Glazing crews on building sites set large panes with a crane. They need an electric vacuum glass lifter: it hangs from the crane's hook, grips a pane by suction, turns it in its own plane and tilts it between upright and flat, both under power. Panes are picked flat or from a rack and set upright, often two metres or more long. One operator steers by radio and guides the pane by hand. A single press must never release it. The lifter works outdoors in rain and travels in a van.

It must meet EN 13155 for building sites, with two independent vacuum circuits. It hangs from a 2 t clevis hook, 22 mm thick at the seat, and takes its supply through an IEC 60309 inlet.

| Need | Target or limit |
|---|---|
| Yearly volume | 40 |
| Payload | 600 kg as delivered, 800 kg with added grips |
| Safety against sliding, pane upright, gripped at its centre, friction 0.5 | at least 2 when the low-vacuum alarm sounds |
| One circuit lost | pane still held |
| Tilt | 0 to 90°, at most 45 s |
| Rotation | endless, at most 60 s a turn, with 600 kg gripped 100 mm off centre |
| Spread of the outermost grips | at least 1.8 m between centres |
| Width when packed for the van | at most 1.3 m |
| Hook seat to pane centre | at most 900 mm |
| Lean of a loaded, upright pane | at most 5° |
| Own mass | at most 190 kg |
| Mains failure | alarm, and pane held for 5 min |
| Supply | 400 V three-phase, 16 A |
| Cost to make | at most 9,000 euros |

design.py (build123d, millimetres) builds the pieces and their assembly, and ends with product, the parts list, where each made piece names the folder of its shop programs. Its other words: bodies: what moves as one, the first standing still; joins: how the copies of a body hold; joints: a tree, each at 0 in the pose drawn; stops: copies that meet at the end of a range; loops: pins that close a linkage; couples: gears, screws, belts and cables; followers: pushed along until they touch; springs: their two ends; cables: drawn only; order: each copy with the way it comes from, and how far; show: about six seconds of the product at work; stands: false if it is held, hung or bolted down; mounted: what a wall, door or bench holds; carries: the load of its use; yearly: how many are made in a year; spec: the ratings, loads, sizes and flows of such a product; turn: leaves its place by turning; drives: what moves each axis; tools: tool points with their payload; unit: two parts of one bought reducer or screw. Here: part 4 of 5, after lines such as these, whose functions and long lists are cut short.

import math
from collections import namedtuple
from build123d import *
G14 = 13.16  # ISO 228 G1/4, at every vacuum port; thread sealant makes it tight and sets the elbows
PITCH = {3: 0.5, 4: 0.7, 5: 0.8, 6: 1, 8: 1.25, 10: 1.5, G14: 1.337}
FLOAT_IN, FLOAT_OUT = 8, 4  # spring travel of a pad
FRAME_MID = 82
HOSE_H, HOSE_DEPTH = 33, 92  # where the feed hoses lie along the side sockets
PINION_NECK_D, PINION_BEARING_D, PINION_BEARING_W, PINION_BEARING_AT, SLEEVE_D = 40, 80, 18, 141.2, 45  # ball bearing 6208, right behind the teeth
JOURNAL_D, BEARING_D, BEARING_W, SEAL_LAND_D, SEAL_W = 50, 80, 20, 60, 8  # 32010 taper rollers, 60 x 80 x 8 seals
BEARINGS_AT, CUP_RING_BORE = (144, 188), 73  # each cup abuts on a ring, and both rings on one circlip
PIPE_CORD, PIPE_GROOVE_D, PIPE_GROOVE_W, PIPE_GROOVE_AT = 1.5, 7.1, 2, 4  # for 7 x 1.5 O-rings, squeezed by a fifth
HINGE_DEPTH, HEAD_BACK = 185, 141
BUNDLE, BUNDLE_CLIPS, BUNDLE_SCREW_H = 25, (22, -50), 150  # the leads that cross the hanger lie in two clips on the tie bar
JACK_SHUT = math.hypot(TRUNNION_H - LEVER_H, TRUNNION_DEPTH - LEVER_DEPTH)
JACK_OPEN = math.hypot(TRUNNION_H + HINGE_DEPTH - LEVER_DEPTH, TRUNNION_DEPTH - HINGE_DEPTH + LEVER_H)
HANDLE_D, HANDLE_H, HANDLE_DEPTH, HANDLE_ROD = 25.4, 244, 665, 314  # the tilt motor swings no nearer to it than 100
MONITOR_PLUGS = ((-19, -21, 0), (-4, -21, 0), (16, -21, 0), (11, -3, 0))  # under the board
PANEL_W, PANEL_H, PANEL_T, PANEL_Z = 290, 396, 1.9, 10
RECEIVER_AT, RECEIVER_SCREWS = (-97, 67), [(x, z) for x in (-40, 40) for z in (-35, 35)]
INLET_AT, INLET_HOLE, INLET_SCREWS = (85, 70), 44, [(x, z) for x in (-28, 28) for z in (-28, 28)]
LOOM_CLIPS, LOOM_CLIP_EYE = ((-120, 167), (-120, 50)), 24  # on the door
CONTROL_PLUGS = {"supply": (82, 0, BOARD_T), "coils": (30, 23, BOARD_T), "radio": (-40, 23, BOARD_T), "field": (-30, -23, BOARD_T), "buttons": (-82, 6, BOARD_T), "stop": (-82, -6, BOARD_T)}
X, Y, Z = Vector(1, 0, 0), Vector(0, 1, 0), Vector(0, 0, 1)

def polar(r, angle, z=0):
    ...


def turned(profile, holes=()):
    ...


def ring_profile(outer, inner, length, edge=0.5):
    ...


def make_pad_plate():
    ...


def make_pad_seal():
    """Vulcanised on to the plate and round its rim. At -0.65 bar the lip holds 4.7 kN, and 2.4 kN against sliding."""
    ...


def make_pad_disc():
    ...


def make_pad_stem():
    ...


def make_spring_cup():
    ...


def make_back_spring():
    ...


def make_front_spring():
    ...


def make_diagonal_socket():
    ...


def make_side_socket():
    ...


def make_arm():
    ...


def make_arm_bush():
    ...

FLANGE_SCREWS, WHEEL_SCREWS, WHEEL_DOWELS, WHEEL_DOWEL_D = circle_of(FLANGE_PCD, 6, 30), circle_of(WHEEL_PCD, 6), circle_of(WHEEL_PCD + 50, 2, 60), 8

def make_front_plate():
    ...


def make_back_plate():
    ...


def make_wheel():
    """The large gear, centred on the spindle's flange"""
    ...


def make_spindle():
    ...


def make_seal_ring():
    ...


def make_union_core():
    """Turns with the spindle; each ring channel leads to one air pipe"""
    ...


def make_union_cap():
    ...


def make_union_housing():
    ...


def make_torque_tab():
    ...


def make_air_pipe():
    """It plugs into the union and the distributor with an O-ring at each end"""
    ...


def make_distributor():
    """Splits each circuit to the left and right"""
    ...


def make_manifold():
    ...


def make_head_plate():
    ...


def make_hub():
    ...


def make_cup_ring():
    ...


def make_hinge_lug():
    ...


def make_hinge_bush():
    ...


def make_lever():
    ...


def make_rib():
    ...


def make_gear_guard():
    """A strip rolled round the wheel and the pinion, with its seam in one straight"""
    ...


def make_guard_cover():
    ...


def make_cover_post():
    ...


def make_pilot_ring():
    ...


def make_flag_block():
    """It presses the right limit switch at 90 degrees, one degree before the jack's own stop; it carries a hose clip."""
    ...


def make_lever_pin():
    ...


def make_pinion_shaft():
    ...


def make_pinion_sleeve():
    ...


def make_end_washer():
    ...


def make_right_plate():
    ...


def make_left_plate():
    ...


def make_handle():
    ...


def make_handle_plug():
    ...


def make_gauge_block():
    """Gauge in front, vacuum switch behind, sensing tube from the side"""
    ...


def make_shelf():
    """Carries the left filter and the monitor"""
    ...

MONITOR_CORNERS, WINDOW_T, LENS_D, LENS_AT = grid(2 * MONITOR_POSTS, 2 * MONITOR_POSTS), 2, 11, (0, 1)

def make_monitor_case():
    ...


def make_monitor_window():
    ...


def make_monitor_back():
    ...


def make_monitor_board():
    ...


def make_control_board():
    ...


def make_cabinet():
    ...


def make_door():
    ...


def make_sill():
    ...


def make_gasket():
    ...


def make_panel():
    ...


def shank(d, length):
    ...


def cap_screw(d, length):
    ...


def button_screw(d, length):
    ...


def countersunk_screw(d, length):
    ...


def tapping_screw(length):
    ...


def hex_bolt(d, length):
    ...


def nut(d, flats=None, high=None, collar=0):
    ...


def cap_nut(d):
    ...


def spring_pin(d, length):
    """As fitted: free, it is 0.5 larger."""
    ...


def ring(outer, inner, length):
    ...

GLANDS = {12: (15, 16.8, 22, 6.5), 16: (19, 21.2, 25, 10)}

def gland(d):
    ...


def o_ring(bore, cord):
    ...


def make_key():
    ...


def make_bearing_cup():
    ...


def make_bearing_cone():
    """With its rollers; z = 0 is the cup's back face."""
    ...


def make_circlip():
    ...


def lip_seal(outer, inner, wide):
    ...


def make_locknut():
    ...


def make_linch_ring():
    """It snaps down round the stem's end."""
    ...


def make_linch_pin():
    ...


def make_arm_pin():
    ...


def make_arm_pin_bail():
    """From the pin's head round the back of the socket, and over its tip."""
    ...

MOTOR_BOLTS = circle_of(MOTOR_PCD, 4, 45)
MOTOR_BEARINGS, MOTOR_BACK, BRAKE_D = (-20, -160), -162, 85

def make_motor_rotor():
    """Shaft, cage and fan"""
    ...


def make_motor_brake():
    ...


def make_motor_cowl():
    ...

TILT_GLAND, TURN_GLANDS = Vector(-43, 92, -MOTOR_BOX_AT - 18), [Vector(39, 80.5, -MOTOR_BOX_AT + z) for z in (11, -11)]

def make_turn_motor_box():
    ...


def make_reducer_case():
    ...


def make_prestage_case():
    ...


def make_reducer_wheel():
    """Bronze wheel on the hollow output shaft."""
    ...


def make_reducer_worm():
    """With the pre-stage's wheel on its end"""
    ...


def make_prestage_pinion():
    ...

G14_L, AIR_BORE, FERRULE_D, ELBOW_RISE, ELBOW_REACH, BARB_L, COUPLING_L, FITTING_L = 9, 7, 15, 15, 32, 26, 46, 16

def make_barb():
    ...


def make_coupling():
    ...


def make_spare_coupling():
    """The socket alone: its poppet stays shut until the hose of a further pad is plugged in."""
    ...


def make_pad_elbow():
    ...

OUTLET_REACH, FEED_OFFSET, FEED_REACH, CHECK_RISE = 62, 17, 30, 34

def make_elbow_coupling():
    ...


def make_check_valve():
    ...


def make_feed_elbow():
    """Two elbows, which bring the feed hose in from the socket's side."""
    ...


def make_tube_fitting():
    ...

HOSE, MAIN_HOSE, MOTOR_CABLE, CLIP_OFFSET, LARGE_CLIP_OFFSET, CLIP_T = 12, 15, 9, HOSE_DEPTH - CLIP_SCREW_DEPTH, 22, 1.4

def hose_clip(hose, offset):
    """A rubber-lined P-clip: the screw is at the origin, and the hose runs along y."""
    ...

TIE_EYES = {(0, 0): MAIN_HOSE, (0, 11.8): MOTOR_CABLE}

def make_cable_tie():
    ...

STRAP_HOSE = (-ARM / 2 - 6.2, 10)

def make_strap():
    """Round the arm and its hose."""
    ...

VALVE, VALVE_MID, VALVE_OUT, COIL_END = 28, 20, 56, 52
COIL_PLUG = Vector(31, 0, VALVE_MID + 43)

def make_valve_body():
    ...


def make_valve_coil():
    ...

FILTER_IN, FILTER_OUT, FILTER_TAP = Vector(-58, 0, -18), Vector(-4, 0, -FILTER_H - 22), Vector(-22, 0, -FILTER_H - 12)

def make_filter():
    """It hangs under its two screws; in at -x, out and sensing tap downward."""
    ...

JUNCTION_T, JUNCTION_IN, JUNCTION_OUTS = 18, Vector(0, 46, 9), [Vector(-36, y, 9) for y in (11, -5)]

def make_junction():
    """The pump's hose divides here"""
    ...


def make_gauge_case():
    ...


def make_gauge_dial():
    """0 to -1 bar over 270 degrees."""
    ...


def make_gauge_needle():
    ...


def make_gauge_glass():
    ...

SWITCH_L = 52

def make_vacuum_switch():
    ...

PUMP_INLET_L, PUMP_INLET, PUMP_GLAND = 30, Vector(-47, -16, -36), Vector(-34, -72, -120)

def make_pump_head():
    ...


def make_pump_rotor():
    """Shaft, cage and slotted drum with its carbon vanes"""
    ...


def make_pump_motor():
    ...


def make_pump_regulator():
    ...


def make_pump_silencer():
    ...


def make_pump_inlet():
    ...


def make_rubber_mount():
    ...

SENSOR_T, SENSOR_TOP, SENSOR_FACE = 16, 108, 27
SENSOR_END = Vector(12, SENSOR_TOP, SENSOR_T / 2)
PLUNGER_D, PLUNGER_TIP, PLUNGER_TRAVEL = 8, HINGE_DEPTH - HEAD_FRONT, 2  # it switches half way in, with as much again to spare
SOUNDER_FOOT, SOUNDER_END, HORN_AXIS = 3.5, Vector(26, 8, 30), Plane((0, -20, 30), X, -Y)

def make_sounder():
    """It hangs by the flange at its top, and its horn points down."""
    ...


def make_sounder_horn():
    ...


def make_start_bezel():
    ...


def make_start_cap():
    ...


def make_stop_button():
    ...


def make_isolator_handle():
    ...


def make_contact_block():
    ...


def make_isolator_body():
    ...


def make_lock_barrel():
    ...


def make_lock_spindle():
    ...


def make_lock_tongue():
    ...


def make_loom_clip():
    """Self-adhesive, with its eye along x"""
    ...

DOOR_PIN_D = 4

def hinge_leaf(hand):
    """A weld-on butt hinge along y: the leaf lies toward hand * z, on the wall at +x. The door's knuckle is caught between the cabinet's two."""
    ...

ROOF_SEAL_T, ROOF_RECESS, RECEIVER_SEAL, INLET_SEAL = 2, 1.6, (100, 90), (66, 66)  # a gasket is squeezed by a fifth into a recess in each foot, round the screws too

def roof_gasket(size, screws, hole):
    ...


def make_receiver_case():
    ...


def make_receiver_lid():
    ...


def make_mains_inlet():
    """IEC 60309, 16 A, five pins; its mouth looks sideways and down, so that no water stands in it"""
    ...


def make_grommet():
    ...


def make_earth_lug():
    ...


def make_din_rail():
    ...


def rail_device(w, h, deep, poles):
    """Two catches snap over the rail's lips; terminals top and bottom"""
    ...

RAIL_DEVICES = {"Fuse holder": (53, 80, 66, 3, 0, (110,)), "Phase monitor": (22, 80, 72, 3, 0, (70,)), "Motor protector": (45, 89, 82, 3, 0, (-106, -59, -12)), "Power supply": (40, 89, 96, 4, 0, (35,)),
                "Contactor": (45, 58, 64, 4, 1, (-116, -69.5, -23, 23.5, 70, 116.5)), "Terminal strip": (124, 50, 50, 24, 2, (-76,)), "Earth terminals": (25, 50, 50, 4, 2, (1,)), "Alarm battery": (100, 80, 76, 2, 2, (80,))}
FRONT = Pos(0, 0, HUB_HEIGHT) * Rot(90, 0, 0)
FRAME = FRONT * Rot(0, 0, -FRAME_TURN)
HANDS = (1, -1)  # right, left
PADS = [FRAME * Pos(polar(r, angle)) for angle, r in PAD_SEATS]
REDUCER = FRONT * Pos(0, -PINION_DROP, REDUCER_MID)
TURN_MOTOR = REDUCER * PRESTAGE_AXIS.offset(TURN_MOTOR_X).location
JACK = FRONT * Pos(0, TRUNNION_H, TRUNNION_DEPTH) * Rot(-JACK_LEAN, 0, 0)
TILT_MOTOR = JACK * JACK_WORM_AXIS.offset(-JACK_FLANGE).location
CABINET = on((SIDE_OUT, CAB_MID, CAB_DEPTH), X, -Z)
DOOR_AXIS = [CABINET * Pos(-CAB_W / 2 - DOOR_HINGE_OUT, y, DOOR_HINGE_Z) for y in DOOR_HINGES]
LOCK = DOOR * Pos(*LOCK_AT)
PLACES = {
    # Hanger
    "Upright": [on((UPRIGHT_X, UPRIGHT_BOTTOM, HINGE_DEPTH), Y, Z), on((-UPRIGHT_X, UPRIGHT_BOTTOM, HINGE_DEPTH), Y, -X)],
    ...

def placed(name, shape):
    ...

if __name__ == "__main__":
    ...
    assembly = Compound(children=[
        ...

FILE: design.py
        *placed("Turn rotor", make_motor_rotor()),  # Turn rotor
        *placed("Turn motor cowl", make_motor_cowl()),  # Turn motor cowl
        *placed("Turn terminal box", make_turn_motor_box()),  # Turn terminal box
        *placed("Turn motor bearing", ring(35, 15, 11)),  # Turn motor bearing
        *placed("Turn motor bolt", hex_bolt(8, 20)),  # Turn motor bolt
        *placed("Tilt motor gland", gland(16)),  # Tilt motor gland
        *placed("Tilt brake", make_motor_brake()),  # Tilt brake
        *placed("Turn brake", make_motor_brake()),  # Turn brake
        *placed("Head plate", make_head_plate()),  # Head plate
        *placed("Hub", make_hub()),  # Hub
        *placed("Hinge lug", make_hinge_lug()),  # Hinge lug
        *placed("Lever", make_lever()),  # Lever
        *placed("Rib", make_rib()),  # Rib
        *placed("Gear guard", make_gear_guard()),  # Gear guard
        *placed("Hinge bush", make_hinge_bush()),  # Hinge bush
        *placed("Lever pin", make_lever_pin()),  # Lever pin
        *placed("Rod end washer", ring(37, 21, 3)),  # Rod end washer
        *placed("Flag block", make_flag_block()),  # Flag block
        *placed("Guard cover", make_guard_cover()),  # Guard cover
        *placed("Cover post", make_cover_post()),  # Cover post
        *placed("Cover screw", countersunk_screw(4, 40)),  # Cover screw
        *placed("Large hose clip", hose_clip(MAIN_HOSE, LARGE_CLIP_OFFSET)),  # Large hose clip
        *placed("Cable clip", hose_clip(MOTOR_CABLE, CLIP_OFFSET)),  # Cable clip
        *placed("Bundle clip", hose_clip(BUNDLE, LARGE_CLIP_OFFSET)),  # Bundle clip
        *placed("Large clip screw", button_screw(4, 8)),  # Large clip screw
        *placed("Cable tie", make_cable_tie()),  # Cable tie
        *placed("Hub clip", make_circlip()),  # Hub clip
        *placed("Cup ring", make_cup_ring()),  # Cup ring
        *placed("Bearing cup", make_bearing_cup()),  # Bearing cup
        *placed("Hub seal", lip_seal(BEARING_D, SEAL_LAND_D, SEAL_W)),  # Hub seal
        *placed("Union housing", make_union_housing()),  # Union housing
        *placed("Union barb", make_barb()),  # Union barb
        *placed("Torque pin", spring_pin(6, 24)),  # Torque pin
        *placed("Torque tab", make_torque_tab()),  # Torque tab
        *placed("Tab screw", cap_screw(5, 8)),  # Tab screw
        *placed("Pilot ring", make_pilot_ring()),  # Pilot ring
        *placed("Reducer case", make_reducer_case()),  # Reducer case
        *placed("Reducer bolt", hex_bolt(10, 20)),  # Reducer bolt
        *placed("Reducer screw", cap_screw(10, 20)),  # Reducer screw
        *placed("Pre-stage case", make_prestage_case()),  # Pre-stage case
        *placed("Reducer wheel", make_reducer_wheel()),  # Reducer wheel
        *placed("Reducer bearing", ring(75, 45, 16)),  # Reducer bearing
        *placed("Reducer seal", lip_seal(75, 45, 8)),  # Reducer seal
        *placed("Reducer worm", make_reducer_worm()),  # Reducer worm
        *placed("Worm bearing", ring(47, 20, 14)),  # Worm bearing
        *placed("Pre-stage pinion", make_prestage_pinion()),  # Pre-stage pinion
        *placed("Pinion shaft", make_pinion_shaft()),  # Pinion shaft
        *placed("Pinion bearing", turned(ring_profile(PINION_BEARING_D, PINION_NECK_D, PINION_BEARING_W, 1))),  # Pinion bearing
        *placed("Pinion sleeve", make_pinion_sleeve()),  # Pinion sleeve
        *placed("Key", make_key()),  # Key
        *placed("End washer", make_end_washer()),  # End washer
        *placed("End screw", countersunk_screw(5, 16)),  # End screw
        *placed("Front plate", make_front_plate()),  # Front plate
        *placed("Back plate", make_back_plate()),  # Back plate
        *placed("Diagonal socket", make_diagonal_socket()),  # Diagonal socket
        *placed("Side socket", make_side_socket()),  # Side socket
        *placed("Spindle", make_spindle()),  # Spindle
        *placed("Spindle screw", cap_screw(10, 22)),  # Spindle screw
        *placed("Wheel", make_wheel()),  # Wheel
        *placed("Wheel screw", cap_screw(8, 20)),  # Wheel screw
        *placed("Wheel dowel", spring_pin(WHEEL_DOWEL_D, 24)),  # Wheel dowel
        *placed("Bearing cone", make_bearing_cone()),  # Bearing cone
        *placed("Seal ring", make_seal_ring()),  # Seal ring
        *placed("Locknut", make_locknut()),  # Locknut
        *placed("Union core", make_union_core()),  # Union core
        *placed("Core screw", cap_screw(5, 60)),  # Core screw
        *placed("Union O-ring", o_ring(49, 3.5)),  # Union O-ring
        *placed("Union cap", make_union_cap()),  # Union cap
        *placed("Cap screw", countersunk_screw(6, 12)),  # Cap screw
        *placed("Air pipe", make_air_pipe()),  # Air pipe
        *placed("Pipe O-ring", o_ring(7, PIPE_CORD)),  # Pipe O-ring
        *placed("Distributor", make_distributor()),  # Distributor
        *placed("Distributor screw", cap_screw(5, 60)),  # Distributor screw
        *placed("Distributor barb", make_barb()),  # Distributor barb
        *placed("Blue manifold", make_manifold()),  # Blue manifold
        *placed("Plain manifold", make_manifold()),  # Plain manifold
        *placed("Manifold screw", cap_screw(4, 40)),  # Manifold screw
        *placed("Blue feed elbow", make_feed_elbow()),  # Blue feed elbow
        *placed("Plain feed elbow", make_feed_elbow()),  # Plain feed elbow
        *placed("Coupling", make_coupling()),  # Coupling
        *placed("Spare coupling", make_spare_coupling()),  # Spare coupling
        *placed("Blue elbow coupling", make_elbow_coupling()),  # Blue elbow coupling
        *placed("Brass elbow coupling", make_elbow_coupling()),  # Brass elbow coupling
        *placed("Hose clip", hose_clip(HOSE, CLIP_OFFSET)),  # Hose clip
        *placed("Clip screw", button_screw(4, 6)),  # Clip screw
        *placed("Arm", make_arm()),  # Arm
        *placed("Arm bush", make_arm_bush()),  # Arm bush
        *placed("Arm pin", make_arm_pin()),  # Arm pin
        *placed("Arm pin bail", make_arm_pin_bail()),  # Arm pin bail
        *placed("Strap", make_strap()),  # Strap
        *placed("Pad plate", make_pad_plate()),  # Pad plate
        *placed("Pad seal", make_pad_seal()),  # Pad seal
        *placed("Pad disc", make_pad_disc()),  # Pad disc
        *placed("Pad screw", countersunk_screw(10, 25)),  # Pad screw
        *placed("Pad elbow", make_pad_elbow()),  # Pad elbow
        *placed("Pad stem", make_pad_stem()),  # Pad stem
        *placed("Back spring", make_back_spring()),  # Back spring
        *placed("Front spring", make_front_spring()),  # Front spring
        *placed("Spring cup", make_spring_cup()),  # Spring cup
        *placed("Linch pin", make_linch_pin()),  # Linch pin
        *placed("Linch ring", make_linch_ring()),  # Linch ring
        *placed("Right plate", make_right_plate()),  # Right plate
        *placed("Left plate", make_left_plate()),  # Left plate
        *placed("Plate bolt", hex_bolt(8, 16)),  # Plate bolt
        *placed("Handle", make_handle()),  # Handle
        *placed("Handle plug", make_handle_plug()),  # Handle plug
        *placed("Handle rod", turned([*shank(8, HANDLE_ROD), (8, 0), (0, 0)])),  # Handle rod
        *placed("Handle nut", cap_nut(8)),  # Handle nut
        *placed("Pump head", make_pump_head()),  # Pump head
        *placed("Pump motor", make_pump_motor()),  # Pump motor
        *placed("Pump rotor", make_pump_rotor()),  # Pump rotor
        *placed("Pump regulator", make_pump_regulator()),  # Pump regulator
        *placed("Pump silencer", make_pump_silencer()),  # Pump silencer
        *placed("Pump inlet", make_pump_inlet()),  # Pump inlet
        *placed("Rubber mount", make_rubber_mount()),  # Rubber mount
        *placed("Mount nut", nut(6, collar=1.8)),  # Mount nut
        *placed("Junction", make_junction()),  # Junction
        *placed("Junction screw", cap_screw(4, 25)),  # Junction screw
        *placed("Sounder", make_sounder()),  # Sounder
        *placed("Sounder horn", make_sounder_horn()),  # Sounder horn
        *placed("Sounder screw", cap_screw(4, 8)),  # Sounder screw
        *placed("Check valve", make_check_valve()),  # Check valve
        *placed("Valve body", make_valve_body()),  # Valve body
        *placed("Valve coil", make_valve_coil()),  # Valve coil
        *placed("Filter", make_filter()),  # Filter
        *placed("Filter screw", cap_screw(4, 8)),  # Filter screw
        *placed("Gauge block", make_gauge_block()),  # Gauge block
        *placed("Gauge block screw", cap_screw(5, 16)),  # Gauge block screw
        *placed("Tube fitting", make_tube_fitting()),  # Tube fitting
        *placed("Gauge case", make_gauge_case()),  # Gauge case
        *placed("Gauge dial", make_gauge_dial()),  # Gauge dial
        *placed("Gauge needle", make_gauge_needle()),  # Gauge needle
        *placed("Gauge glass", make_gauge_glass()),  # Gauge glass
        *placed("Vacuum switch", make_vacuum_switch()),  # Vacuum switch
        *placed("Shelf", make_shelf()),  # Shelf
        *placed("Shelf screw", cap_screw(4, 8)),  # Shelf screw
        *placed("Grommet", make_grommet()),  # Grommet
        *placed("Monitor case", make_monitor_case()),  # Monitor case
        *placed("Monitor back", make_monitor_back()),  # Monitor back
        *placed("Monitor window", make_monitor_window()),  # Monitor window
        *placed("Alarm lens", turned([(0, 0), (LENS_D, 0), (LENS_D, 6), (LENS_D - 4, 8), (0, 8.5)])),  # Alarm lens
        *placed("Monitor board", make_monitor_board()),  # Monitor board
        *placed("Monitor board screw", tapping_screw(9.5)),  # Monitor board screw
        *placed("Monitor screw", tapping_screw(13)),  # Monitor screw
        *placed("Cabinet", make_cabinet()),  # Cabinet
        *placed("Sill", make_sill()),  # Sill
        *placed("Cabinet screw", cap_screw(6, 16)),  # Cabinet screw
        *placed("Cabinet nut", nut(6, collar=1.8)),  # Cabinet nut
        *placed("Panel standoff", ring(7.1, 4, PANEL_Z)),  # Panel standoff
        *placed("Gasket", make_gasket()),  # Gasket
        *placed("Hinge pin leaf", hinge_leaf(-1)),  # Hinge pin leaf
        *placed("Hinge eye leaf", hinge_leaf(1)),  # Hinge eye leaf
        *placed("Door hinge pin", spring_pin(DOOR_PIN_D, 50)),  # Door hinge pin
        *placed("Door", make_door()),  # Door
        *placed("Lock barrel", make_lock_barrel()),  # Lock barrel
        *placed("Lock nut", nut(22, 27, 5)),  # Lock nut
        *placed("Lock spindle", make_lock_spindle()),  # Lock spindle
        *placed("Lock tongue", make_lock_tongue()),  # Lock tongue
        *placed("Tongue screw", button_screw(5, 8)),  # Tongue screw
        *placed("Loom clip", make_loom_clip()),  # Loom clip
        *placed("Stop button", make_stop_button()),  # Stop button
        *placed("Isolator handle", make_isolator_handle()),  # Isolator handle
        *placed("Isolator body", make_isolator_body()),  # Isolator body
        *placed("Start bezel", make_start_bezel()),  # Start bezel
        *placed("Start cap", make_start_cap()),  # Start cap
        *placed("Contact block", make_contact_block()),  # Contact block
        *placed("Receiver case", make_receiver_case()),  # Receiver case
        *placed("Receiver lid", make_receiver_lid()),  # Receiver lid
        *placed("Receiver gasket", roof_gasket(RECEIVER_SEAL, RECEIVER_SCREWS, 14)),  # Receiver gasket
        *placed("Mains inlet", make_mains_inlet()),  # Mains inlet
        *placed("Inlet gasket", roof_gasket(INLET_SEAL, INLET_SCREWS, INLET_HOLE)),  # Inlet gasket
        *placed("Roof screw", cap_screw(4, 8)),  # Roof screw
        *placed("Large gland", gland(16)),  # Large gland
        *placed("Large gland nut", nut(16, 22, 4.5)),  # Large gland nut
        *placed("Small gland", gland(12)),  # Small gland
        *placed("Small gland nut", nut(12, 17, 4.5)),  # Small gland nut
        *placed("Earth stud", turned([(0, 0), (5, 0), (5, 11.4), (3.8, 12), (0, 12)])),  # Earth stud
        *placed("Earth lug", make_earth_lug()),  # Earth lug
        *placed("Earth nut", nut(5, collar=1.5)),  # Earth nut
        *placed("Bond screw", cap_screw(5, 16)),  # Bond screw
        *placed("Bond nut", nut(5, collar=1.5)),  # Bond nut
        *placed("Panel", make_panel()),  # Panel
        *placed("Panel screw", cap_screw(4, 8)),  # Panel screw
        *placed("DIN rail", make_din_rail()),  # DIN rail
        *placed("Rail nut", turned([(4, -0.9), (5.4, -0.9), (5.4, 0), (7.9, 0), (7.9, 2), (4, 2)])),  # Rail nut
        *placed("Rail screw", button_screw(4, 6)),  # Rail screw
        *placed("Fuse holder", rail_device(*RAIL_DEVICES["Fuse holder"][:4])),  # Fuse holder
        *placed("Phase monitor", rail_device(*RAIL_DEVICES["Phase monitor"][:4])),  # Phase monitor
        *placed("Motor protector", rail_device(*RAIL_DEVICES["Motor protector"][:4])),  # Motor protector
        *placed("Power supply", rail_device(*RAIL_DEVICES["Power supply"][:4])),  # Power supply
        *placed("Contactor", rail_device(*RAIL_DEVICES["Contactor"][:4])),  # Contactor
        *placed("Terminal strip", rail_device(*RAIL_DEVICES["Terminal strip"][:4])),  # Terminal strip
        *placed("Earth terminals", rail_device(*RAIL_DEVICES["Earth terminals"][:4])),  # Earth terminals
        *placed("Alarm battery", rail_device(*RAIL_DEVICES["Alarm battery"][:4])),  # Alarm battery
        *placed("Board standoff", ring(4.2, 3, 8)),  # Board standoff
        *placed("Control board", make_control_board()),  # Control board
        *placed("Control board screw", cap_screw(3, 6)),  # Control board screw
    ])


# ---------------------------------------------------------------- The product
S355, S235, ALLOY, ALUMINIUM = "structural steel S355", "mild steel S235", "alloy steel 42CrMo4", "aluminium 6061-T6"
ZINC, STEEL, NICKEL, RUBBER, BLACK = "zinc steel", "steel", "nickel", "black rubber", "black plastic"
RED, RED_PLASTIC, BLUE_PAINT, GREY = "#b0242a paint", "#c0282e plastic", "#17449b paint", "#cbcbd0 paint"
BLUE_HOSE, PALE_HOSE = "#2468b4 plastic", "#b4b8c4 plastic"
JACK_UNIT = "worm gearbox screw jack 15 kN, 15:1, with lead screw Tr24 x 5 and safety nut"
REDUCER_UNIT = "worm reducer size 63, 100:1, with helical pre-stage 3:1"
TILT_MOTOR_UNIT, TURN_MOTOR_UNIT = "brake motor IEC 71 B5, 4 poles, 400 V 550 W, 5 Nm brake, IP55", "brake motor IEC 71 B5, 4 poles, 400 V 250 W, 4 Nm brake, IP55"
HUB_BEARING, HOOK_UNIT, PUMP_UNIT = "taper roller bearing 32010, 50 x 80 x 20", "clevis hook 2 t with latch", "dry vane vacuum pump 4 m3/h, 400 V 180 W"
VALVE_UNIT, GAUGE_UNIT = "solenoid valve 3/2 G1/4, 24 V 6 W, holds the vacuum without power", "vacuum gauge 63, G1/4 back entry"
SPRINGY = {"flexible": True, "material": "spring steel"}
LOCK_PIN_UNIT, LINCH_UNIT = "wire lock pin 12 x 60 with square bail clip", "linch pin 6 x 40 with ring clip"
LOCK_UNIT, START_UNIT, RECEIVER_UNIT = "quarter-turn lock with detents", "push button head 22, green, with legend plate", "radio receiver 24 V, 8 relays and a stop relay, IP65"
SENSOR_UNIT, INLET_UNIT, SOUNDER_UNIT = "plunger limit switch 24 V 3 A, normally closed, positive opening, IP67", "angled appliance inlet IEC 60309, 400 V 16 A, 3P+N+E, IP67", "signal horn 24 V 0.1 A, 100 dB at 1 m"


def spot(place, at=(0, 0, 0)):
    return [round(v, 3) for v in (place * Pos(at)).position]


def way(place, along=Z):
    return [round(v, 5) for v in (place * Pos(along)).position - place.position]


def made(folder, material, finish):
    return {"folder": folder, "material": material, "finish": finish}


def thread(male, d, pitch, start, end):
    start, end = ((0, 0, p) if isinstance(p, (int, float)) else tuple(p) for p in (start, end))
    return {"male": male, "d": d, "pitch": pitch, "from": start, "to": end}


def flange_threads(axis, face, depth):
    return [thread(False, 8, 1.25, axis.from_local_coords((*p, face)), axis.from_local_coords((*p, face + depth))) for p in MOTOR_BOLTS]


def bought(name, finish, grams, *threads):
    return {"bought": name, "finish": finish, "grams": grams} | ({"threads": threads} if threads else {})


def fitting(name, finish, grams):
    return bought(name, finish, grams, thread(True, G14, PITCH[G14], 0, -G14_L))


def each(*names):
    """All copies of these pieces; a name with its number stands for that copy."""
    return [copy for name in names for copy in ([f"{name}-{k + 1}" for k in range(len(PLACES[name]))] if name in PLACES else [name])]


def some(name, *numbers):
    return [f"{name}-{k}" for k in numbers]


def place_of(copy):
    name, _, number = copy.rpartition("-")
    return PLACES[name][int(number) - 1]


def put(names, along=None, travel=0, base=FRONT):
    return {"put": each(*names) if isinstance(names, list) else each(names)} | ({"from": way(base, along), "travel": travel} if along else {})


def by_path(names, *moves, base=FRONT):
    return put(names) | {"path": [way(base, move) for move in moves]}


def axial(names, travel, along=Z):
    """Each copy goes in along its own axis; those that share a direction go in one step."""
    steps = {}
    for copy in put(names)["put"]:
        steps.setdefault(tuple(round(v, 4) + 0 for v in way(place_of(copy), along)), []).append(copy)
    return [{"put": copies, "from": direction, "travel": travel} for direction, copies in steps.items()]


def group(name, *steps):
    return {"group": name, "steps": flat(*steps)}


def flat(*steps):
    return [step for item in steps for step in (flat(*item) if isinstance(item, list) else [item])]


def joined(kind, first, second):
    """Copy with copy in turn, or each of several with one."""
    first, second = (each(*names) if isinstance(names, list) else each(names) for names in (first, second))
    return [[a, second[k * len(second) // len(first)], kind] for k, a in enumerate(first)]


def motor_parts(name):
    return [f"{name} {part}" for part in ("motor frame", "stator", "motor cowl", "terminal box", "motor bearing")]


def motor_bolts(name, place):
    return [by_path(f"{name} motor bolt-{k + 1}", -Z * 20.3, Vector(p).normalized() * 45, base=place) for k, p in enumerate(MOTOR_BOLTS)]


PAD_NUMBERS = range(1, len(PADS) + 1)
PAD_PARTS = ("Pad plate", "Pad seal", "Pad disc", "Pad screw", "Pad elbow", "Pad stem", "Back spring", "Front spring", "Spring cup", "Linch pin", "Linch ring")
JACK_FIXED = ["Jack case", "Jack thrust bearing", "Jack worm bearing", "Screw guard"]
REDUCER_FIXED = ["Reducer case", "Pre-stage case", "Reducer bearing", "Reducer seal", "Worm bearing"]
PUMP_PARTS = ["Pump head", "Pump motor", "Pump rotor", "Pump regulator", "Pump silencer", "Pump inlet"]
BODIES = {
    "hanger": each("Upright"),
    "head": each("Head plate", "Hub", "Hinge lug", "Hinge bush", "Lever", "Lever pin", "Rod end washer", "Keeper-3", *some("Keeper screw", 5, 6), "Rib", "Gear guard", "Guard cover", "Cover post", "Cover screw",
                 "Flag block", "Pilot ring", "Reducer bolt", "Reducer screw", "Large hose clip", *some("Large clip screw", 1, 2), "Cable tie-1", "Cable clip", "Hub clip", "Cup ring",
                 "Bearing cup", "Hub seal", "Union housing", "Union barb", "Torque pin", "Torque tab", "Tab screw", *REDUCER_FIXED, *motor_parts("Turn"), "Turn brake", "Turn motor bolt"),
    "pad frame": each("Front plate", "Back plate", "Diagonal socket", "Side socket", "Spindle", "Spindle screw", "Wheel", "Wheel screw", "Wheel dowel", "Bearing cone", "Seal ring", "Locknut", "Union core", "Core screw", "Union O-ring",
                      "Union cap", "Cap screw", "Air pipe", "Pipe O-ring", "Distributor", "Distributor screw", "Distributor barb", "Blue manifold", "Plain manifold", "Manifold screw", "Blue feed elbow", "Plain feed elbow", "Coupling",
                      "Spare coupling", "Blue elbow coupling", "Brass elbow coupling", "Hose clip", "Clip screw", "Arm", "Arm bush", "Arm pin", "Arm pin bail", "Strap"),
    "pinion": each("Pinion shaft", "Pinion bearing", "Pinion sleeve", "Key", "End washer", "End screw", "Reducer wheel"),
    "reducer worm": each("Reducer worm"),
    "turn rotor": each("Turn rotor", "Pre-stage pinion"),
    "jack": each("Cradle", "Trunnion", "Jack screw bolt", *JACK_FIXED, "Guard plug", *motor_parts("Tilt"), "Tilt brake", "Tilt motor gland", "Tilt motor bolt"),
    "jack screw": each("Jack screw", "Rod end"),
    "jack wheel": each("Jack wheel", "Safety nut"),
    "tilt rotor": each("Tilt rotor", "Jack worm"),
    **{f"pad {k}": [f"{name}-{k}" for name in PAD_PARTS] for k in PAD_NUMBERS},
    "flat plunger": ["Limit plunger-1"],
    "upright plunger": ["Limit plunger-2"],
    "door": each("Door", *some("Sill", 3, 4), "Hinge eye leaf", "Lock barrel", "Lock nut", "Loom clip", "Stop button", "Contact block-2", "Isolator handle", "Isolator body", "Earth stud-2", "Earth lug-2", "Earth nut-2"),
    "lock": each("Lock spindle", "Lock tongue", "Tongue screw"),
}

JOINS = [  # welds are MAG, made before plating or painting; every screw without a lock nut, and the rod end, is set with medium threadlocker
    *joined("weld", "Upright cap", "Upright"), *joined("weld", "Upright foot", "Upright"), *joined("weld", "Upright foot", "Leg"), *joined("weld", "Inner cheek", "Leg"), *joined("weld", "Outer cheek", "Leg"),
    *joined("weld", "Upright", "Crosspiece"), *joined("weld", "Upright", "Web"), *joined("weld", "Inner cheek", "Tie bar"), *joined("weld", "Lifting lug", "Crosspiece"),
    *joined("weld", "Plate boss", "Upright"), *joined("weld", "Port boss", "Upright"), *joined("weld", "Bracket pad", "Upright"), *joined("weld", "Bracket lug", "Bracket plate"),
    *joined("weld", ["Hub", "Hinge lug", "Lever", "Rib", "Gear guard", "Flag block"], "Head plate"), *joined("weld", "Lever", "Hub"),
    *joined("weld", ["Diagonal socket", "Side socket"], "Front plate"), *joined("weld", ["Diagonal socket", "Side socket"], "Back plate"), *joined("weld", "Arm bush", "Arm"),
    *joined("weld", "Sill", ["Cabinet", "Door"]), *joined("weld", "Hinge pin leaf", "Cabinet"), *joined("weld", "Hinge eye leaf", "Door"),
    *joined("press", "Hinge bush", "Hinge lug"), *joined("press", "Trunnion bush", "Bracket lug"), *joined("press", "Trunnion", "Cradle"), *joined("press", ["Bearing cup", "Hub seal"], "Hub"), *joined("press", "Bearing cone", "Spindle"),
    *joined("press", "Pinion bearing", "Pinion shaft"), *joined("press", "Guard plug", "Screw guard"), *joined("press", "Wheel dowel", "Front plate"), *joined("press", "Wheel dowel", "Wheel"), *joined("press", "Torque pin", "Union housing"), *joined("press", "Door hinge pin", "Hinge pin leaf"),
    *joined("press", "Panel standoff", "Cabinet"), *joined("press", ["Board standoff", "Rail nut"], "Panel"), *joined("press", "Earth stud", ["Cabinet", "Door"]),  # self-clinching
    *joined("press", "Pre-stage pinion", "Turn rotor"),  # keyed, and put on warm
    *joined("glue", "Pad disc", "Pad plate"), *joined("glue", "Gasket", "Cabinet"), *joined("glue", "Loom clip", "Door"), *joined("glue", ["Monitor window", "Alarm lens"], "Monitor case"),
    *joined("overmould", "Pad seal", "Pad plate"), *joined("tie", "Strap", "Arm"), *joined("snap", "Linch ring", "Pad stem"), *joined("clamp", "Arm pin bail", "Side socket"),
    *joined("linked", "Shackle bow", "Crane hook"), *joined("rests", "Lifting lug", "Shackle bolt"),
    *[join for name, (*_, rail, _) in RAIL_DEVICES.items() for join in joined("snap", name, f"DIN rail-{rail + 1}")],
]


def hinge(name, on_body, place, axis=Z, **more):
    return {"name": name, "type": "hinge", "on": on_body, "moves": name, "at": spot(place), "axis": way(place, axis)} | more


STROKE = JACK_OPEN - JACK_SHUT
PLUNGERS = [("flat plunger", "Limit plunger-1", "Flag block-1", [-2 * PLUNGER_TRAVEL, 0]), ("upright plunger", "Limit plunger-2", "Head plate-1", [-PLUNGER_TRAVEL, PLUNGER_TRAVEL])]
JOINTS = [
    hinge("tilt", "hanger", FRONT * Pos(0, 0, HINGE_DEPTH), -X, moves="head", range=[0, 90]),
    hinge("turn", "head", FRONT * Pos(0, 0, BEARINGS_AT[0]), moves="pad frame"),
    hinge("pinion", "head", REDUCER),
    hinge("reducer worm", "head", place_of("Reducer worm-1")),
    hinge("turn rotor", "head", TURN_MOTOR),
    hinge("jack", "hanger", JACK, X, range=[-10, 10]),  # the lever leads it from -7.1 to 8.5
    {"name": "jack screw", "type": "slide", "on": "jack", "moves": "jack screw", "at": spot(JACK), "axis": way(JACK, -Z), "range": [0, round(STROKE + 0.5)]},
    hinge("jack wheel", "jack", place_of("Jack wheel-1")),
    hinge("tilt rotor", "jack", TILT_MOTOR),
    *[{"name": f"pad {k}", "type": "slide", "on": "pad frame", "moves": f"pad {k}", "at": spot(pad, (0, 0, FRAME_MID)), "axis": way(pad), "range": [-FLOAT_OUT, FLOAT_IN]} for k, pad in zip(PAD_NUMBERS, PADS)],
    *[{"name": name, "type": "slide", "on": "hanger", "moves": name, "at": spot(place_of(copy), Z * SENSOR_FACE), "axis": way(place_of(copy)), "range": ends} for name, copy, _, ends in PLUNGERS],
    hinge("door", "hanger", DOOR_AXIS[0], -Y, range=[0, 185], after={"lock": 90}, holds_by=["Lock tongue-1", "Cabinet-1"]),
    hinge("lock", "door", LOCK, range=[0, 90], holds_by=["Lock spindle-1", "Lock barrel-1"]),
]
PAD_GUIDES = [*each("Diagonal socket"), *some("Arm bush", 2, 4)]

ORDER = flat(
    group("hanger weldment", put("Upright-1"), put("Crosspiece", -X, 20), put("Web", -X, 20), put("Upright-2", -X, 20), put("Upright cap", Y, 10), put("Upright foot", -Y, 10), put("Leg", -Y, 20),
          [put(f"Inner cheek-{k}", X * -hand, 20) for k, hand in zip((1, 2), HANDS)], [put(f"Outer cheek-{k}", X * hand, 20) for k, hand in zip((1, 2), HANDS)], put("Tie bar", Z, 20), put("Lifting lug", Y + Z, 80),
          axial(["Plate boss", "Port boss", "Bracket pad"], 20)),
    put("@hanger weldment"), axial("Reserve plug", 180), axial("Bundle clip", 10), axial(some("Large clip screw", 3, 4), 12),  # the reserves are rinsed, dried and waxed inside before they are plugged
    # Pad frame and head are built aside and hung in together.
    group("head and frame",
          group("frame weldment", put("Front plate"), put(["Diagonal socket", "Side socket"], -Z, 20), put("Back plate", -Z, 20)), put("@frame weldment"),
          put("Spindle", Z, 20), axial("Spindle screw", 80), put("Wheel", Z, 130), axial("Wheel screw", 30), put("Wheel dowel", Z, 32),
          group("head",
                group("head weldment", put("Head plate"), put("Hub", Z, 30), put("Gear guard", -Z, 20), put("Lever", Y + Z, 40), put("Hinge lug", Z, 20), put("Rib", Z, 20), put("Flag block", Z, 20)), put("@head weldment"),
                axial("Hinge bush", 13, -Z), put("Hub clip", Z, 50), put("Cup ring-1", -Z, 45), put("Cup ring-2", Z, 45), put("Bearing cup-1", -Z, 40), put("Bearing cup-2", Z, 40),  # both cups go into the empty hub, with its other end on the anvil
                put("Bearing cone-1", -Z, 40), put("Hub seal-1", -Z, 15), put("Pilot ring", Z, 20),
                put([*REDUCER_FIXED, "Reducer wheel", "Reducer worm"], Z, 60),
                [by_path(f"Reducer bolt-{k + 1}", Z * 20.3, *aside) for k, aside in enumerate(([X * 10, Y * 100, Z * 150], [X * -10, Y * 100, Z * 150], [Y * -50]))], by_path("Reducer screw", Z * 20.3, Y * 10, Z * 150),
                group("pinion shaft", put("Pinion shaft"), axial("Pinion bearing", 160), axial("Pinion sleeve", 140), axial("Key", 10)), put("@pinion shaft", -Z, 200), put("End washer", Z, 10), axial("End screw", 20),
                group("turn motor", put([*motor_parts("Turn"), "Turn rotor", "Turn brake"]), axial("Pre-stage pinion", 30)), put("@turn motor", -X, 40), motor_bolts("Turn", TURN_MOTOR)),
          put("@head", Z, 130), put("Bearing cone-2", Z, 50), put("Seal ring", Z, 30), put("Hub seal-2", Z, 30), put("Locknut", Z, 20),  # a sleeve on its inner ring drives each cone on, with the spindle's spigot on the anvil
          put("Cover post", -Y, 40), put("Guard cover", -Y, 120), axial("Cover screw", 45),
          group("union core", put("Union core"), put("Union O-ring") | {"in_place": "opened"},  # O-rings are stretched over
                [[group(f"pipe {k}", put(f"Air pipe-{k}"), put(some("Pipe O-ring", 2 * k - 1, 2 * k)) | {"in_place": "opened"}), put(f"@pipe {k}", -Z, 15)] for k in (1, 2)]),
          put("@union core", Z, 150), axial("Core screw", 65),
          group("union housing", put("Union housing"), axial("Torque pin", 12), axial("Union barb", 12)), put("@union housing", Z, 60), put("Union cap", Z, 10), axial("Cap screw", 15), axial("Torque tab", 12), axial("Tab screw", 14),
          group("distributor", put("Distributor"), axial("Distributor barb", 12)), put("@distributor", -Z, 70), axial("Distributor screw", 65), axial(["Large hose clip", "Cable clip"], 10), axial(some("Large clip screw", 1, 2), 12)),
    put("@head and frame", -Y - Z * 0.3, 120), axial("Hinge pin", 95), axial(some("Keeper", 1, 2), 8, Y), axial(some("Keeper screw", 1, 2, 3, 4), 16),
    # Tilt drive
    group("jack", put([*JACK_FIXED, "Jack wheel", "Safety nut", "Jack worm", "Jack screw", "Guard plug"]),
          group("cradle", put("Cradle"), axial("Trunnion", 36)), put("@cradle", -Z, 130, JACK), axial("Jack screw bolt", 45), put("Rod end", -Z, 32, JACK),
          [step for k, hand in zip((1, 2), HANDS) for step in (
              group(f"bracket {k}", group(f"bracket weldment {k}", put(f"Bracket plate-{k}"), put(f"Bracket lug-{k}", Z, 10)), put(f"@bracket weldment {k}"), put(f"Trunnion bush-{k}", X * -hand, 14)), put(f"@bracket {k}", X * hand, 25))]),
    put("@jack", Z, 250), axial("Bracket washer", 250), axial("Bracket bolt", 250), put("Rod end washer", -Z, 55),
    by_path("Lever pin", -X * 56, -Z * 30), axial("Keeper-3", 8, Y), axial(some("Keeper screw", 5, 6), 16),
    put([*motor_parts("Tilt"), "Tilt rotor", "Tilt brake", "Tilt motor gland"], -Y, 40, JACK), motor_bolts("Tilt", TILT_MOTOR),
    [put([f"Limit switch-{k}", f"Limit plunger-{k}"], X * hand, 10) for k, hand in zip((1, 2), HANDS)], axial("Limit switch screw", 28), axial("Check valve", 12),
    [put([f"Valve body-{k}", f"Valve coil-{k}"], Z, 12) for k in (1, 2)],
    # The left plate is dressed on the bench.
    group("left side", put("Left plate"), put("Junction", -X, 10), axial("Junction screw", 28), put(["Sounder", "Sounder horn"], -X, 10), axial("Sounder screw", 10), [step for k in (1, 2) for step in (
        group(f"gauge {k}", put(f"Gauge block-{k}"), put([f"Gauge {part}-{k}" for part in ("case", "dial", "needle", "glass")], Z, 12), axial(f"Vacuum switch-{k}", 12), axial(f"Tube fitting-{k}", 8)), put(f"@gauge {k}", -X, 20))],
          axial("Gauge block screw", 20),
          group("monitor", put("Monitor case"), put("Monitor window", -Z, 45), put("Alarm lens", Z, 12), put("Monitor board", -Z, 35), axial("Monitor board screw", 40),
                group("monitor back", put("Monitor back"), axial(some("Small gland", 6, 7, 8, 9), 12), axial(some("Small gland nut", 6, 7, 8, 9), 10)), put("@monitor back", -Z, 12), axial(some("Monitor screw", 1, 3), 16),
                put("Shelf", -Z, 10), put("Grommet", Y, 10), axial(some("Monitor screw", 2, 4), 16), put("Filter-2", -Y, 10), axial(some("Filter screw", 3, 4), 12)),
          put("@monitor", -X, 30), axial("Shelf screw", 12),
          group("pump", put(PUMP_PARTS), axial("Rubber mount", 12)), put("@pump", -X, 25), axial("Mount nut", 16)),
    put("@left side", -X, 60), put("Right plate", X, 50), axial("Plate bolt", 20),
    group("handle", put("Handle"), axial("Handle plug", 16, -Z)), put("@handle", Z, 40), put("Handle rod", -X, 340), axial("Handle nut", 22),
    # Cabinet
    group("cabinet", group("cabinet weldment", put("Cabinet"), put(some("Sill", 1, 2), X, 10), put("Hinge pin leaf", Z, 10)), put("@cabinet weldment"), axial("Panel standoff", 14, -Z), axial("Earth stud-1", 14, -Z), put("Gasket", X, 10),
          by_path("Earth lug-1", Y * 22, X * 80), by_path("Earth nut-1", Y * 22, X * 80),
          put(["Receiver case", "Receiver lid", "Receiver gasket"], Y, 10), put(["Mains inlet", "Inlet gasket"], Y, 20), by_path("Roof screw", -Y * 22, X * 150), put("Filter-1", -Y, 10), by_path(some("Filter screw", 1, 2), Y * 22, X * 150),
          axial(["Large gland", *some("Small gland", 1, 2, 3, 4, 5)], 12), by_path(["Large gland nut", *some("Small gland nut", 1, 2, 3, 4, 5)], Y * 22, X * 150)),
    put("@cabinet", X, 60), put("Cabinet nut", Z, 40), axial("Cabinet screw", 20), axial("Earth lug-3", 10), axial("Bond screw", 20), axial("Bond nut", 12),
    group("panel", put("Panel"), axial("Board standoff", 12, -Z), axial("Rail nut", 6), axial("DIN rail", 10), axial("Rail screw", 10),
          [put(copy, X, 300, CABINET) for copy in sorted(each(*RAIL_DEVICES), key=lambda copy: place_of(copy).position.Y)], axial("Control board", 10), axial("Control board screw", 10)),
    put("@panel", X, 160), axial("Panel screw", 12), put(["Start bezel", "Start cap"], Z, 16), axial("Contact block-1", 14),
    group("door", group("door weldment", put("Door"), put(some("Sill", 3, 4), -X, 10), put("Hinge eye leaf", Z, 10)), put("@door weldment"), axial("Earth stud-2", 14, -Z), axial("Earth lug-2", 30), axial("Earth nut-2", 30), axial("Loom clip", 30),
          axial(["Stop button", "Isolator handle"], 16), axial(["Contact block-2", "Isolator body"], 14),
          put(["Lock barrel", "Lock spindle"], X, 40), axial("Lock nut", 36), axial("Lock tongue", 8, -Z), axial("Tongue screw", 12)),
    by_path("@door", Z * 10.5, X * 80), axial("Door hinge pin", 55),
    # Manifolds, arms and pads
    [step for colour, elbows, outlets in (("Plain", "Brass", ("Spare coupling-2", "Coupling-2")), ("Blue", "Blue", ("Coupling-1", "Spare coupling-1"))) for k in (1, 2) for step in (
        group(f"{colour} manifold {k}", put(f"{colour} manifold-{k}"), axial([f"{colour} feed elbow-{k}", outlets[k - 1], f"{elbows} elbow coupling-{k}"], 12)), put(f"@{colour} manifold {k}", Z, 20))],
    axial("Manifold screw", 44), axial("Hose clip", 8), axial("Clip screw", 10),
    [step for k, hand in zip((1, 2), HANDS) for step in (group(f"arm {k}", put(f"Arm-{k}"), axial(some("Arm bush", 2 * k - 1, 2 * k), 55)), put(f"@arm {k}", X * hand, 260, FRAME))],
    [axial([f"Arm pin-{k}", f"Arm pin bail-{k}"], 68) for k in (1, 2)], put("Strap") | {"in_place": "wound"}, put("Cable tie") | {"in_place": "tied"},
    [step for k in PAD_NUMBERS for step in (
        group(f"pad {k}", put(f"Pad plate-{k}"), put(f"Pad seal-{k}") | {"in_place": "poured"},  # pressed and cured on the plate
              put(f"Pad stem-{k}", Z, 10), axial(f"Pad screw-{k}", 30), put(f"Pad disc-{k}", -Z, 20), put(f"Pad elbow-{k}", Z, 12), put(f"Back spring-{k}", Z, 115)),
        put(f"@pad {k}", -Z, 100))],
    put("Front spring", Z, 34), put("Spring cup", Z, 30), [axial([f"Linch pin-{k}", f"Linch ring-{k}"], 34, -X) for k in PAD_NUMBERS],
    group("tackle", put(["Crane hook", "Hook latch"]), by_path("Shackle bow", Y * 24, (Y + Z) * 70)), put("@tackle", Y, 70), axial("Shackle bolt", 100), axial("Shackle nut", 24),
)

def body_of(copy):
    return next((name for name, copies in BODIES.items() if copy in copies), "hanger")

def port(copy, at, out=Z):
    return [body_of(copy), Vector(spot(place_of(copy), at)), Vector(way(place_of(copy), out))]


def terminal(copy, along, end):
    """On the upper (1) or lower (-1) end of a device on a rail."""
    return port(copy, (along, end * RAIL_DEVICES[copy.rpartition("-")[0]][1] / 2, 25), Y * end)


def gland_way(copy, inward=False):
    ends = (-8, GLANDS[16 if "Large" in copy else 12][2])
    return [port(copy, Z * z, -Z) for z in reversed(ends)] if inward else [port(copy, Z * z) for z in ends]


def via(body, *points, base=FRONT):
    return [[body, Vector(spot(base, p)), None] for p in points]


def bundled(d, angle=None, hand=1):
    """A lead's place in both clips on the tie bar, at their rim or in their middle; hand 1 runs to the left."""
    aside = Vector() if angle is None else polar((BUNDLE - d) / 2, angle)
    return [port(copy, (LARGE_CLIP_OFFSET + aside.Y, 0, BUNDLE / 2 + 1.6 + aside.X), Y * hand) for copy in each("Bundle clip")[::hand]]


def cable(d, finish, *stops):
    """It leaves the first port and enters the last; between ports it takes the arc through its neighbours."""
    points = [at for _, at, _ in stops]
    ways = [out or ((points[k] - points[k - 1]) / (points[k] - points[k - 1]).length ** 2 + (points[k + 1] - points[k]) / (points[k + 1] - points[k]).length ** 2) for k, (*_, out) in enumerate(stops)]
    ways[-1] = -ways[-1]
    return {"d": d, "finish": finish, "through": [[body, [round(v, 2) for v in at], [round(v, 4) for v in out.normalized()]] for (body, at, _), out in zip(stops, ways)]}


SIGNAL_CABLE, LOOM, WIRE, EARTH_WIRE = 5, 6, 3, "#b7c332 plastic"
ELBOW_END, OUTLET_END, CHECK_END, FEED_END = (ELBOW_REACH, 0, ELBOW_RISE), (OUTLET_REACH, 0, ELBOW_RISE), (ELBOW_REACH, 0, CHECK_RISE), (HOSE_H, 0, FEED_OFFSET + FEED_REACH)
COIL_TOP = RAIL_DEVICES["Contactor"][2]
CLIP_EYE, LARGE_CLIP_EYE = (CLIP_OFFSET, 0, HOSE / 2 + 1.6), (LARGE_CLIP_OFFSET, 0, MAIN_HOSE / 2 + 1.6)
CABLES = [
    # Hoses on the pad frame: the blue circuit has the upper right, lower left and outer right pads
    cable(HOSE, BLUE_HOSE, port("Blue elbow coupling-1", OUTLET_END, X), *via("pad frame", (544, 47, 125), (571, 92, 105), (546, 152, 80), (466, 186, 52), base=FRAME), port("Pad elbow-1", ELBOW_END, X)),
    cable(HOSE, PALE_HOSE, port("Brass elbow coupling-2", OUTLET_END, X), *via("pad frame", (-540, 54, 108), (-561, 96, 95), (-538, 138, 75), (-461, 147, 50), base=FRAME), port("Pad elbow-2", ELBOW_END, X)),
    cable(HOSE, BLUE_HOSE, port("Blue elbow coupling-2", OUTLET_END, X), *via("pad frame", (-546, -49, 122), (-568, -96, 105), (-538, -168, 80), (-458, -202, 52), base=FRAME),
          port("Pad elbow-3", ELBOW_END, X)),
    cable(HOSE, PALE_HOSE, port("Brass elbow coupling-1", OUTLET_END, X), *via("pad frame", (551, -60, 108), (571, -113, 92), (546, -181, 70), (471, -216, 52), (420, -211, 42), base=FRAME),
          port("Pad elbow-4", ELBOW_END, X)),
    cable(HOSE, BLUE_HOSE, port("Coupling-1", Z * COUPLING_L), *via("pad frame", (550, -8, 127), (630, -37, 108), base=FRAME), port("Strap-1", (*STRAP_HOSE, -13)), port("Strap-1", (*STRAP_HOSE, 13)),
          *via("pad frame", (804, -53, 85), (878, -115, 70), (956, -193, 58), (1020, -220, 50), (1078, -190, 44), (1094, -150, 40), base=FRAME), port("Pad elbow-5", ELBOW_END, X)),
    cable(HOSE, PALE_HOSE, port("Coupling-2", Z * COUPLING_L), *via("pad frame", (-555, -12, 115), (-655, -39, 100), base=FRAME), port("Strap-2", (*STRAP_HOSE, 13), -Z),
          port("Strap-2", (*STRAP_HOSE, -13), -Z), *via("pad frame", (-850, -58, 80), (-952, -120, 66), (-1036, -190, 56), (-1101, -210, 50), (-1153, -176, 44), (-1160, -122, 40), base=FRAME),
          port("Pad elbow-6", ELBOW_END, X)),
    cable(HOSE, BLUE_HOSE, port("Distributor barb-1", Z * BARB_L), *via("pad frame", (81, 13, 87), (112, 31, 88), (155, 39, 90), base=FRAME), port("Hose clip-1", CLIP_EYE, Y),
          *via("pad frame", (280, 33, 113), base=FRAME), port("Blue feed elbow-1", FEED_END)),
    cable(HOSE, BLUE_HOSE, port("Distributor barb-2", Z * BARB_L), *via("pad frame", (-82, -6, 87), (-119, -35, 88), (-137, -42, 89), base=FRAME), port("Hose clip-3", CLIP_EYE, Y),
          *via("pad frame", (-280, -33, 113), base=FRAME), port("Blue feed elbow-2", FEED_END)),
    cable(HOSE, PALE_HOSE, port("Distributor barb-3", Z * BARB_L), *via("pad frame", (82, -13, 66), (115, -32, 70), (155, -38, 81), base=FRAME), port("Hose clip-2", CLIP_EYE, -Y),
          *via("pad frame", (280, -33, 104), base=FRAME), port("Plain feed elbow-1", FEED_END)),
    cable(HOSE, PALE_HOSE, port("Distributor barb-4", Z * BARB_L), *via("pad frame", (-82, 7, 67), (-116, 33, 74), (-133, 41, 81), base=FRAME), port("Hose clip-4", CLIP_EYE, -Y),
          *via("pad frame", (-280, 33, 104), base=FRAME), port("Plain feed elbow-2", FEED_END)),
    # From the union over the hinge to filters, valves and pump
    cable(MAIN_HOSE, BLUE_HOSE, port("Filter-1", FILTER_OUT, -Z), *via("hanger", (215, 112, 377)), port("Large hose clip-1", LARGE_CLIP_EYE, -Y), *via("head", (102, -70, 253), (74, -63, 254)), port("Union barb-1", Z * BARB_L)),
    cable(MAIN_HOSE, PALE_HOSE, port("Filter-2", FILTER_OUT, -Z), port("Cable tie-2", (0, 0, 0)), port("Cable tie-1", (0, 0, 0)), port("Union barb-2", Z * BARB_L)),
    cable(HOSE, BLUE_HOSE, port("Valve body-1", Z * VALVE_OUT), port("Valve body-1", Z * (VALVE_OUT + 57)), *via("hanger", (117, 203, 368)), port("Filter-1", FILTER_IN, -X)),
    cable(HOSE, PALE_HOSE, port("Valve body-2", Z * VALVE_OUT), port("Valve body-2", Z * (VALVE_OUT + 12)), *via("hanger", (-116, 203, 321)), port("Filter-2", FILTER_IN, -X)),
    cable(HOSE, PALE_HOSE, port("Pump inlet-1", Z * PUMP_INLET_L), *via("hanger", (-238, 503, 462), (-207, 471, 447), (-178, 437, 428), (-162, 385, 420)), port("Junction-1", JUNCTION_IN, Y)),
    cable(8, PALE_HOSE, port("Junction-1", JUNCTION_OUTS[1], -X), *via("hanger", (-158, 276, 325), (-164, 250, 283), (-172, 218, 258)), port("Check valve-2", CHECK_END, X)),
    cable(8, PALE_HOSE, port("Junction-1", JUNCTION_OUTS[0], -X), *via("hanger", (-154, 281, 312), (-160, 239, 267), (-163, 198, 247), (-143, 171, 232), (-99, 169, 224)), *bundled(8, 145, -1),
          *via("hanger", (83, 175, 228), (135, 173, 250), (149, 179, 252), (168, 193, 244)), port("Check valve-1", CHECK_END, X)),
    # Sensing tubes to the gauges
    cable(6, BLUE_HOSE, port("Filter-1", FILTER_TAP, -Z), *via("hanger", (180, 153, 360), (170, 152, 316), (128, 165, 263), (71, 179, 232)), *bundled(6, 90),
          *via("hanger", (-96, 177, 243), (-128, 156, 288), (-165, 152, 341), (-205, 178, 390)), port("Grommet-1", (-4, -4, 0)), *via("hanger", (-217, 278, 423), (-211, 316, 469), (-202, 347, 490)),
          port("Tube fitting-1", Z * FITTING_L)),
    cable(6, PALE_HOSE, port("Filter-2", FILTER_TAP, -Z), *via("hanger", (-188, 157, 353), (-208, 170, 392), (-218, 196, 408)), port("Grommet-1", (-4, 4, 0)),
          *via("hanger", (-209, 268, 415), (-193, 319, 424), (-186, 342, 462), (-195, 330, 489)), port("Tube fitting-2", Z * FITTING_L)),
    # Motors
    cable(MOTOR_CABLE, RUBBER, terminal("Terminal strip-1", -24, -1), *via("hanger", (190, 260, 458)), *gland_way("Large gland-2"), *via("hanger", (181, 166, 450), (157, 161, 437), (136, 172, 426)),
          *via("jack", (99, 290, 445)), port("Tilt motor gland-1", Z * GLANDS[16][2])),  # tilt
    cable(4, RUBBER, port("Tilt motor frame-1", (-7, 63, -107), -Z), *via("jack", (-7, 63, -150), (-6, 60, -166), (-5.5, 52, -173), base=TILT_MOTOR), port("Tilt brake-1", polar(BRAKE_D / 2, 96, 9), polar(1, 96))),  # its brake
    cable(MOTOR_CABLE, RUBBER, terminal("Terminal strip-1", -56, -1), *gland_way("Large gland-3"), *via("hanger", (184, 163, 472), (172, 145, 414), (137, 150, 312), (79, 165, 243)), *bundled(MOTOR_CABLE, -40),
          *via("hanger", (-111, 156, 242), (-173, 155, 300), (-206, 99, 376)), port("Cable tie-2", list(TIE_EYES)[1]), port("Cable tie-1", list(TIE_EYES)[1]),
          *via("head", (-100, -90, 281)), port("Cable clip-1", (CLIP_OFFSET, 0, MOTOR_CABLE / 2 + 1.6), Y), *via("head", (-91, -170, 294), (-147, -191, 311), (-197, -192, 316), (-231, -206, 316)),
          port("Turn terminal box-1", TURN_GLANDS[0] + X * 22, X)),  # turn
    cable(SIGNAL_CABLE, RUBBER, port("Turn terminal box-1", TURN_GLANDS[1] + X * 22, X),
          *via("head", (-272, -209, 315), (-291, -198, 302), (-302, -207, 286), (-309, -224, 275), (-327, -238, 271), (-347, -241, 270), (-360, -249, 263)),
          port("Turn brake-1", polar(BRAKE_D / 2, 32, 8), polar(1, 32))),  # its brake
    cable(MOTOR_CABLE, RUBBER, terminal("Terminal strip-1", 8, -1), *gland_way("Large gland-1"), *via("hanger", (181, 162, 412), (151, 155, 342), (116, 169, 275), (75, 174, 240)), *bundled(MOTOR_CABLE, 32),
          *via("hanger", (-102, 170, 240), (-168, 197, 273), (-181, 224, 290), (-183, 288, 322), (-174, 378, 368), (-197, 434, 383), (-212, 456, 385)), port("Pump motor-1", PUMP_GLAND, -Y)),  # pump
    # Valves, sensors and monitor
    cable(SIGNAL_CABLE, RUBBER, terminal("Terminal strip-1", 58, -1), *via("hanger", (185, 267, 366), (190, 258, 335), (192, 249, 303)), *gland_way("Small gland-1"),
          *via("hanger", (185, 178, 297), (163, 172, 309), (141, 190, 308)), port("Valve coil-1", COIL_PLUG)),
    cable(SIGNAL_CABLE, RUBBER, terminal("Terminal strip-1", 50, -1), *via("hanger", (191, 265, 372), (207, 257, 341), (220, 250, 305)), *gland_way("Small gland-2"),
          *via("hanger", (210, 166, 287), (154, 149, 261), (89, 164, 234)), *bundled(SIGNAL_CABLE), *via("hanger", (-105, 164, 236), (-127, 161, 259), (-141, 158, 300), (-140, 184, 313)),
          port("Valve coil-2", COIL_PLUG)),
    cable(SIGNAL_CABLE, RUBBER, terminal("Terminal strip-1", 42, -1), *via("hanger", (179, 258, 376), (175, 246, 332), (185, 257, 286)), *gland_way("Small gland-3"),
          *via("hanger", (190, 172, 252), (175, 150, 222), (155, 132, 201)), port("Limit switch-1", SENSOR_END, Y)),
    cable(SIGNAL_CABLE, RUBBER, terminal("Terminal strip-1", 34, -1), *via("hanger", (194, 255, 388), (222, 254, 333), (226, 260, 288)), *gland_way("Small gland-4"),
          *via("hanger", (213, 167, 256), (165, 146, 232), (105, 157, 224)), *bundled(SIGNAL_CABLE, 250), *via("hanger", (-107, 154, 224), (-145, 153, 207), (-153, 136, 183)), port("Limit switch-2", SENSOR_END, Y)),
    cable(SIGNAL_CABLE, RUBBER, terminal("Terminal strip-1", 26, -1), *via("hanger", (186, 255, 389), (197, 251, 344), (208, 259, 319)), *gland_way("Small gland-5"),
          *via("hanger", (238, 162, 270), (175, 145, 243), (113, 163, 232)), *bundled(SIGNAL_CABLE, 200), *via("hanger", (-99, 161, 230), (-137, 150, 248), (-163, 165, 330), (-178, 183, 391)),
          *gland_way("Small gland-8", True), port("Monitor board-1", MONITOR_PLUGS[2], -Z)),
    cable(SIGNAL_CABLE, RUBBER, port("Vacuum switch-1", Z * SWITCH_L), *via("hanger", (-204, 388, 400), (-218, 340, 392), (-230, 268, 392)), port("Grommet-1", (4, -4, 0), -Z),
          *via("hanger", (-229, 196, 412)), *gland_way("Small gland-6", True), port("Monitor board-1", MONITOR_PLUGS[0], -Z)),
    cable(SIGNAL_CABLE, RUBBER, port("Vacuum switch-2", Z * SWITCH_L), *via("hanger", (-209, 266, 405), (-221, 249, 402)), port("Grommet-1", (4, 4, 0), -Z), *via("hanger", (-220, 197, 420)),
          *gland_way("Small gland-7", True), port("Monitor board-1", MONITOR_PLUGS[1], -Z)),
    cable(SIGNAL_CABLE, RUBBER, port("Sounder-1", SOUNDER_END, X), *via("hanger", (-176, 415, 299), (-177, 330, 296), (-190, 240, 283), (-177, 178, 338), (-193, 200, 409)), *gland_way("Small gland-9", True),
          port("Monitor board-1", MONITOR_PLUGS[3], -Z)),
    # Looms in the cabinet
    cable(LOOM, BLACK, port("Mains inlet-1", (0, -8, 82), -Z), port("Mains inlet-1", (0, -8, -8), -Z), *via("hanger", (230, 615, 284), (260, 617, 342), (266, 627, 415), (234, 633, 471)), *via("door", (263, 614, 511)),
          port("Loom clip-1", Z * LOOM_CLIP_EYE, X), *via("door", (294, 594, 456)), port("Isolator body-1", (-8, -23, 32), -Y)),  # inlet to isolator
    cable(LOOM, BLACK, port("Isolator body-1", (-8, 23, 32), Y), port("Loom clip-2", Z * LOOM_CLIP_EYE, -X), *via("door", (269, 487, 509)),
          *via("hanger", (229, 494, 481), (224, 502, 430), (243, 505, 321), (226, 501, 268), (201, 504, 253), (189, 515, 249)), terminal("Fuse holder-1", 0, -1)),  # isolator to fuses
    cable(WIRE, BLACK, terminal("Fuse holder-1", -3, 1), *via("hanger", (185, 623, 259), (185, 623, 277)), terminal("Phase monitor-1", 3, 1)),
    cable(WIRE, BLACK, terminal("Phase monitor-1", -3, 1), *via("hanger", (185, 626, 298), (185, 626, 313)), terminal("Power supply-1", 3, 1)),
    cable(WIRE, BLACK, terminal("Power supply-1", -3, 1), *via("hanger", (185, 630, 336), (185, 630, 357)), terminal("Motor protector-3", 3, 1)),
    cable(WIRE, BLACK, terminal("Fuse holder-1", 18, -1), terminal("Contactor-6", 12, 1)),  # main contactor
    cable(WIRE, BLACK, terminal("Contactor-6", 12, -1), *via("hanger", (195, 418, 229), (228, 425, 232), (252, 500, 300), (250, 600, 380), (215, 636, 405)), terminal("Motor protector-2", 3, 1)),  # to both drives
    cable(WIRE, BLACK, terminal("Motor protector-2", -3, 1), *via("hanger", (185, 631, 430), (185, 631, 451)), terminal("Motor protector-1", 3, 1)),
    cable(WIRE, BLACK, terminal("Motor protector-1", -10, -1), terminal("Contactor-1", 0, 1)),
    cable(WIRE, BLACK, terminal("Motor protector-2", 15, -1), terminal("Contactor-3", -15, 1)),
    cable(WIRE, BLACK, terminal("Motor protector-3", 15, -1), *via("hanger", (166, 506, 346), (166, 517, 313)), terminal("Contactor-5", -15, 1)),
    cable(WIRE, BLACK, terminal("Contactor-1", 10, 1), *via("hanger", (185, 509, 458), (185, 509, 444)), terminal("Contactor-2", -10, 1)),
    cable(WIRE, BLACK, terminal("Contactor-3", 10, 1), *via("hanger", (185, 509, 365), (185, 509, 351)), terminal("Contactor-4", -10, 1)),
    cable(WIRE, BLACK, terminal("Contactor-1", 10, -1), *via("hanger", (185, 429, 458), (185, 429, 444)), terminal("Contactor-2", -10, -1)),  # reversing pair
    cable(WIRE, BLACK, terminal("Contactor-3", 10, -1), *via("hanger", (185, 429, 365), (185, 429, 351)), terminal("Contactor-4", -10, -1)),  # reversing pair
    cable(LOOM, BLACK, terminal("Contactor-1", -8, -1), terminal("Terminal strip-1", -56, 1)),
    cable(LOOM, BLACK, terminal("Contactor-3", -10, -1), *via("hanger", (190, 392, 424)), terminal("Terminal strip-1", -24, 1)),
    cable(LOOM, BLACK, terminal("Contactor-5", 0, -1), *via("hanger", (206, 402, 315), (204, 385, 378), (191, 361, 425)), terminal("Terminal strip-1", 8, 1)),
    cable(WIRE, RED_PLASTIC, terminal("Power supply-1", 12, -1), *via("hanger", (202, 506, 306), (232, 491, 290), (232, 420, 270), (200, 380, 258)), terminal("Alarm battery-1", 25, 1)),  # 24 V
    cable(WIRE, RED_PLASTIC, terminal("Alarm battery-1", -5, 1), *via("hanger", (189, 368, 281), (188, 380, 272), (180, 386, 267)), port("Control board-1", CONTROL_PLUGS["supply"])),
    cable(WIRE, RED_PLASTIC, terminal("Alarm battery-1", -40, 1), *via("hanger", (188, 377, 334), (190, 375, 360), (188, 365, 372)), terminal("Terminal strip-1", 53, 1)),  # battery sense
    cable(WIRE, RED_PLASTIC, port("Isolator body-1", (8, 23, 32), Y), *via("door", (276, 488, 436), (264, 466, 470), (262, 436, 498)), *via("hanger", (280, 388, 474), (276, 350, 420), (250, 366, 335), (204, 386, 302)),
          terminal("Alarm battery-1", -22, 1)),  # battery on and off, two cores, with a loop for the door's swing
    cable(WIRE, BLUE_HOSE, port("Control board-1", CONTROL_PLUGS["field"]), *via("hanger", (181, 358, 383)), terminal("Terminal strip-1", 48, 1)),
    cable(LOOM, BLUE_HOSE, port("Control board-1", CONTROL_PLUGS["coils"]), *via("hanger", (202, 404, 297), (197, 411, 253)), terminal("Contactor-6", 0, -1)),
